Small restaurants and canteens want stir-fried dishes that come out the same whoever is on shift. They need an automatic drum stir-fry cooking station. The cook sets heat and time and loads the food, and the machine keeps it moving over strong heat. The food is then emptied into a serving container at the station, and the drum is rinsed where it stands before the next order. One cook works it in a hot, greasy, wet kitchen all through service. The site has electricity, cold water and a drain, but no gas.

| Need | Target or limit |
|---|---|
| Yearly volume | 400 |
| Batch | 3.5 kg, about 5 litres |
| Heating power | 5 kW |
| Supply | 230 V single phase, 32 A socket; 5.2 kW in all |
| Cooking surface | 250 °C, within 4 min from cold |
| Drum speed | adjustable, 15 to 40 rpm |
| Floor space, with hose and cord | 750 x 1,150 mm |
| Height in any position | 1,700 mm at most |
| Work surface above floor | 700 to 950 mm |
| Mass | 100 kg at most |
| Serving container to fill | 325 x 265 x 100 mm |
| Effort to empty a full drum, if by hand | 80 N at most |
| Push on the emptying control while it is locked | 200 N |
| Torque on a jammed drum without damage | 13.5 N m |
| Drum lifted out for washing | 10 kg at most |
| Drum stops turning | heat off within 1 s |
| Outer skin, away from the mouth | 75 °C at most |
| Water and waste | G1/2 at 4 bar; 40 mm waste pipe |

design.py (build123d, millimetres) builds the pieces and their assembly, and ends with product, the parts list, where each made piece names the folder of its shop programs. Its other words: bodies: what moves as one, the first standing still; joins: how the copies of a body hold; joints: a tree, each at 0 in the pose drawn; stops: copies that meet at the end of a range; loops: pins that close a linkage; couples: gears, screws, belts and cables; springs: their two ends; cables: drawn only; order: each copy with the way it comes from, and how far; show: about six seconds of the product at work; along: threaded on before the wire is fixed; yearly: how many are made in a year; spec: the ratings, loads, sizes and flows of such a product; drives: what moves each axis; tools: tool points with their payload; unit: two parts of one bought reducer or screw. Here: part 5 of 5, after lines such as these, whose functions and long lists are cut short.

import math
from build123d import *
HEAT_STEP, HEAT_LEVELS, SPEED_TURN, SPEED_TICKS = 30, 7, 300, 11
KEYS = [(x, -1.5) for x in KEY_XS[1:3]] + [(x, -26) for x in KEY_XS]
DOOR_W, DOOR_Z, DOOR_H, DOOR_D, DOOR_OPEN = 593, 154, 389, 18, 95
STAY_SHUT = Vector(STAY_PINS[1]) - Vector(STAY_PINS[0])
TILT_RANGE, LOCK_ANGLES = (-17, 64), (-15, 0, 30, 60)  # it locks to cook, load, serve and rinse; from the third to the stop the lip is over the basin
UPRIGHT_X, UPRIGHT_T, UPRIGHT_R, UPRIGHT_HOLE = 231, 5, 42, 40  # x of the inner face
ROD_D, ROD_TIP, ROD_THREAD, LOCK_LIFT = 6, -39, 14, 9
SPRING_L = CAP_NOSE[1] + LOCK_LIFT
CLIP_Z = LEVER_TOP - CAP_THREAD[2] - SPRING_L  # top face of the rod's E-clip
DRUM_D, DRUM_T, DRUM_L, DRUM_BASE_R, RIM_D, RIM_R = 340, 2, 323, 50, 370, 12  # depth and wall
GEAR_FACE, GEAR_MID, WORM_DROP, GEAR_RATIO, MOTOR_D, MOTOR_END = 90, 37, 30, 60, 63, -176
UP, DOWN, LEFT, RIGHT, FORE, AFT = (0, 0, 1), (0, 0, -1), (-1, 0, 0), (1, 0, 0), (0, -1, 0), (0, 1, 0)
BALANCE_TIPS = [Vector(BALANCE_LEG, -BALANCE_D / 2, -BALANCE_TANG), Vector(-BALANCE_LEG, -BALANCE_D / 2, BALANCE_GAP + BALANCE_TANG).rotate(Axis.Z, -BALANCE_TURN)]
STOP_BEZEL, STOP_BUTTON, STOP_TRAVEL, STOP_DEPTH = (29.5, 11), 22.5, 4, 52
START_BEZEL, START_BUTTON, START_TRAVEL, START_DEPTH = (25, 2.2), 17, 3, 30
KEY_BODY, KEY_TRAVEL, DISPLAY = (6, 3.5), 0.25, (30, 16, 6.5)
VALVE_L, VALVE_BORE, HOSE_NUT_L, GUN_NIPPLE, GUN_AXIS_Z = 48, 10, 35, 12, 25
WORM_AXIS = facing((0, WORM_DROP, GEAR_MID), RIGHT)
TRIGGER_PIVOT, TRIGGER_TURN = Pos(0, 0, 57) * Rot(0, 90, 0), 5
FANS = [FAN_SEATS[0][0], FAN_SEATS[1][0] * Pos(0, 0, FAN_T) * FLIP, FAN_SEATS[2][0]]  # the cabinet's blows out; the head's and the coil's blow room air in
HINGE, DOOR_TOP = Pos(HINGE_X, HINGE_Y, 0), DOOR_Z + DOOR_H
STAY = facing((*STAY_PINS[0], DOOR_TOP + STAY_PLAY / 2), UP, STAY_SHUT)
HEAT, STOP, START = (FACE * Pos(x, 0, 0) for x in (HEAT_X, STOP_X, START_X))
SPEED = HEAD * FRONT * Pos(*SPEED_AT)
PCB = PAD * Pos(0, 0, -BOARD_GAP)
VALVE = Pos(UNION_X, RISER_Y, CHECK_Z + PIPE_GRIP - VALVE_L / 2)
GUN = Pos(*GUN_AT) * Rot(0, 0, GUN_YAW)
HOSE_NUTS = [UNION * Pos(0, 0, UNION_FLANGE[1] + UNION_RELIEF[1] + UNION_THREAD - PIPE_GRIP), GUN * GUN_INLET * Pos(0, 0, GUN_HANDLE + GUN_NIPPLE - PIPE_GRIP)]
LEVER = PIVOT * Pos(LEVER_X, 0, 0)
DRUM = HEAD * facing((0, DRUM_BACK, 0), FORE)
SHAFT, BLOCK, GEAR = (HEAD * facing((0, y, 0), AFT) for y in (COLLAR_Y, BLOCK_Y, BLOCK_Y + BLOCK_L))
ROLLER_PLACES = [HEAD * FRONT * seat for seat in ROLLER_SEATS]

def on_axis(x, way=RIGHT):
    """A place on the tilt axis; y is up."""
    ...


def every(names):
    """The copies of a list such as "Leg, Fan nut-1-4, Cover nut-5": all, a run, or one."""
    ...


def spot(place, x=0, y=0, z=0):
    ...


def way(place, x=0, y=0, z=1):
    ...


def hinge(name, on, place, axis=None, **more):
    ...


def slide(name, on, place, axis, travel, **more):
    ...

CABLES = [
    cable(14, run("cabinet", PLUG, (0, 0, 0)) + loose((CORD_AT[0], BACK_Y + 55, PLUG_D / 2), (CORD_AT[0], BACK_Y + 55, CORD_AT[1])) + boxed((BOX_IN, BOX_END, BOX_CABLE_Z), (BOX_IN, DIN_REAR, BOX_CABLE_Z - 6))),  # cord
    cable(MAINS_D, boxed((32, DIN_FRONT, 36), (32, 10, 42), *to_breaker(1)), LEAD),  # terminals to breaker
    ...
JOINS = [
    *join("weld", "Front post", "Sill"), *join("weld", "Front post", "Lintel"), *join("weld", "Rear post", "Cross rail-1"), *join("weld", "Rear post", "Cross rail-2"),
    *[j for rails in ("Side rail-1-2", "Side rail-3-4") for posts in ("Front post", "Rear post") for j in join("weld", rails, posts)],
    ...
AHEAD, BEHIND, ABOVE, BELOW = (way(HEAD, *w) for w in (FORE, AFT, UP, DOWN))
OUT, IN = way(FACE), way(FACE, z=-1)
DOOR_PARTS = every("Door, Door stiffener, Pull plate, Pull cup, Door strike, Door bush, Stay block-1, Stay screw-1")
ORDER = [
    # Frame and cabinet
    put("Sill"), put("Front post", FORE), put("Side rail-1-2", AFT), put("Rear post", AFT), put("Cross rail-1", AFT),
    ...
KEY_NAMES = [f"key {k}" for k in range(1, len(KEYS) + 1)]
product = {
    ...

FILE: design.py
    "bodies": {
        "cabinet": every("Sill"),
        "tilt": every("Cradle, Pivot stud, Pivot nut, Left pivot shaft, Right pivot shaft, Pivot circlip, Lever key, Lever hub, Lever tube, Grip, Lever cap, Lock spring, Balance spring, "
                      "Front plate, Left side, Right side, Hood, Hood rib, Vent panel, Vent nut, Vent screw, Rear cover, Cover nut, Cover screw, Terminal strip, Coil terminal, Strip screw, "
                      "Speed dial, Speed pot, Speed pot nut, Roller spacer, Roller pin, Roller inner ring, Roller nut, Roller screw, Coil rail, Former nut, Former screw, Coil former, Coil shroud, "
                      "Jacket wall, Skid, Heat shield, Insulation mat, Sight tube, Induction coil, Ferrite bar, Coil thermistor, Thermal cut-out, Infrared sensor, Sensor nut, "
                      "Bearing block, Shaft seal, Drum bearing outer ring, Block screw, Gear case, Motor case, Pulse sensor, Gear screw, "
                      "Pivot grommet, Cable clip, Clip screw, Earth stud-3, Earth terminal-3, Earth nut-3, Fan frame-2-3, Fan screw-5-12, Fan nut-5-12"),
        "drum": every("Drum, Drum hub, Stirring blade, Drum seal, Drum nut, Drum shaft, Slinger, Mica washer, Gear key, Drum circlip, Drum bearing inner ring, Worm wheel"),
        "rotor": every("Motor rotor"), "left roller": every("Roller outer ring-1"), "right roller": every("Roller outer ring-2"),
        "lock": every("Lock rod, Rod clip, Ball nut, Ball knob"),
        "door": DOOR_PARTS, "stay": every("Door stay"),
        "heat": every("Heat knob, Heat switch shaft, Knob screw-1"), "speed": every("Speed knob, Speed pot shaft, Knob screw-2"),
        "stop": every("Stop button"), "start": every("Start button"), "valve": every("Inlet valve handle"), "trigger": every("Gun trigger"),
        "cabinet fan": every("Fan rotor-1"), "head fan": every("Fan rotor-2"), "coil fan": every("Fan rotor-3"),
        **{name: [cap] for name, cap in zip(KEY_NAMES, every("Key cap"))}},
    "joins": JOINS,
    "joints": [
        hinge("tilt", "cabinet", on_axis(0), range=list(TILT_RANGE), after={"lock": LOCK_LIFT}, holds_by=every("Lock rod, Lock ring")),
        slide("lock", "tilt", LEVER, list(UP), LOCK_LIFT),
        hinge("drum", "tilt", DRUM),
        hinge("rotor", "tilt", GEAR * WORM_AXIS),
        *[hinge(name, "tilt", place) for name, place in zip(("left roller", "right roller"), ROLLER_PLACES)],
        hinge("door", "cabinet", HINGE * Pos(0, 0, DOOR_Z), list(DOWN), range=[0, DOOR_OPEN], holds_by="hand"),  # it swings freely, but a magnet keeps it shut
        hinge("stay", "door", STAY),
        hinge("heat", "cabinet", HEAT, IN, range=[-HEAT_STEP, (HEAT_LEVELS - 1) * HEAT_STEP]),
        hinge("speed", "tilt", SPEED, BEHIND, range=[-SPEED_TURN / 2, SPEED_TURN / 2]),
        slide("stop", "cabinet", STOP, IN, STOP_TRAVEL), slide("start", "cabinet", START, IN, START_TRAVEL),
        hinge("valve", "cabinet", VALVE, list(RIGHT), range=[0, 90]),
        hinge("trigger", "cabinet", GUN * TRIGGER_PIVOT, range=[0, TRIGGER_TURN]),
        hinge("cabinet fan", "cabinet", FANS[0]), hinge("head fan", "tilt", FANS[1]), hinge("coil fan", "tilt", FANS[2]),
        *[slide(name, "cabinet", PCB * Pos(*at), IN, KEY_TRAVEL) for name, at in zip(KEY_NAMES, KEYS)]],
    "stops": [*[{"joint": "tilt", "at": end, "between": every("Lever tube, Lock ring")} for end in TILT_RANGE],
              {"joint": "lock", "at": 0, "between": every("Ball nut, Lever cap")}, {"joint": "lock", "at": LOCK_LIFT, "between": every("Rod clip, Lever cap")},
              {"joint": "door", "at": 0, "between": every("Door strike, Door catch")}, {"joint": "door", "at": DOOR_OPEN, "between": every("Door stay, Stay screw-2")}],
    "loops": [{"type": "slot", "between": ["stay", "cabinet"], "at": spot(STAY, STAY_SHUT.length), "axis": list(UP), "along": way(STAY, *RIGHT)}],
    "couples": [{"follows": "rotor", "drive": "drum", "ratio": GEAR_RATIO, "between": every("Motor rotor, Worm wheel"), "unit": True},
                *[{"follows": name, "drive": "drum", "between": [ring, "Drum-1"], "friction": True} for name, ring in zip(("left roller", "right roller"), every("Roller outer ring"))]],
    "springs": [{"copy": "Lock spring-1", "from": ["lock", spot(LEVER, z=CLIP_Z)], "to": ["tilt", spot(LEVER, z=CLIP_Z + SPRING_L)]},
                {"copy": "Balance spring-1", "from": ["cabinet", spot(on_axis(-UPRIGHT_X), *BALANCE_TIPS[0])], "to": ["tilt", spot(on_axis(-UPRIGHT_X), *BALANCE_TIPS[1])]}],
    # 80 W at 2,800 rpm is 0.27 N m, through a worm of 60:1 that passes on 55 %; the peak is that of the 6 A limit
    "drives": [{"joint": "drum", "by": every("Motor case, Motor rotor"), "rated": 9, "peak": 12, "speed": 280}],
    "tools": [{"on": "Drum-1", "at": spot(DRUM, 0, -DRUM_D / 3, DRUM_L / 3), "payload_kg": 3.5}],
    "cables": CABLES,
    "order": ORDER,
    "show": [{"move": {"start": START_TRAVEL, "heat": 3 * HEAT_STEP, "lock": LOCK_LIFT}, "seconds": 0.3}, {"move": {"start": 0, "tilt": LOCK_ANGLES[0]}, "seconds": 0.5},
             {"move": {"lock": 0}, "seconds": 0.2}, {"move": {"drum": 540, "cabinet fan": 3600, "head fan": 3600, "coil fan": 3600}, "seconds": 2.2, "steady": True},
             {"move": {"lock": LOCK_LIFT, "heat": -HEAT_STEP}, "seconds": 0.2}, {"move": {"tilt": LOCK_ANGLES[3], "drum": 720}, "seconds": 1.3},
             {"move": {"drum": 900}, "seconds": 0.7, "steady": True}, {"move": {"tilt": 0, "drum": 1080}, "seconds": 1.1}, {"move": {"lock": 0, "heat": 0}, "seconds": 0.2}],
    "spec": {
        "grams": 75000,
        "volts": 230, "watts": 5200, "hot": {"Drum-1": 250},
        "mates": [["Inlet valve-1", "G1/2"], ["Water union-1", "G1/2"]],
        "flows": [{"of": "water", "bar": 4, "in": spot(VALVE, z=-VALVE_L / 2 + 3), "out": spot(HOSE_NUTS[0], z=HOSE_NUT_L - 3), "open": {"valve": 0}, "shut": {"valve": 90}, "bore": 8}],
        "loads": [{"joint": "drum", "newton_metres": 13.5}, {"joint": "tilt", "newtons": 200}, {"on": "Drum-1", "newtons": 35, "way": list(DOWN)}]}}
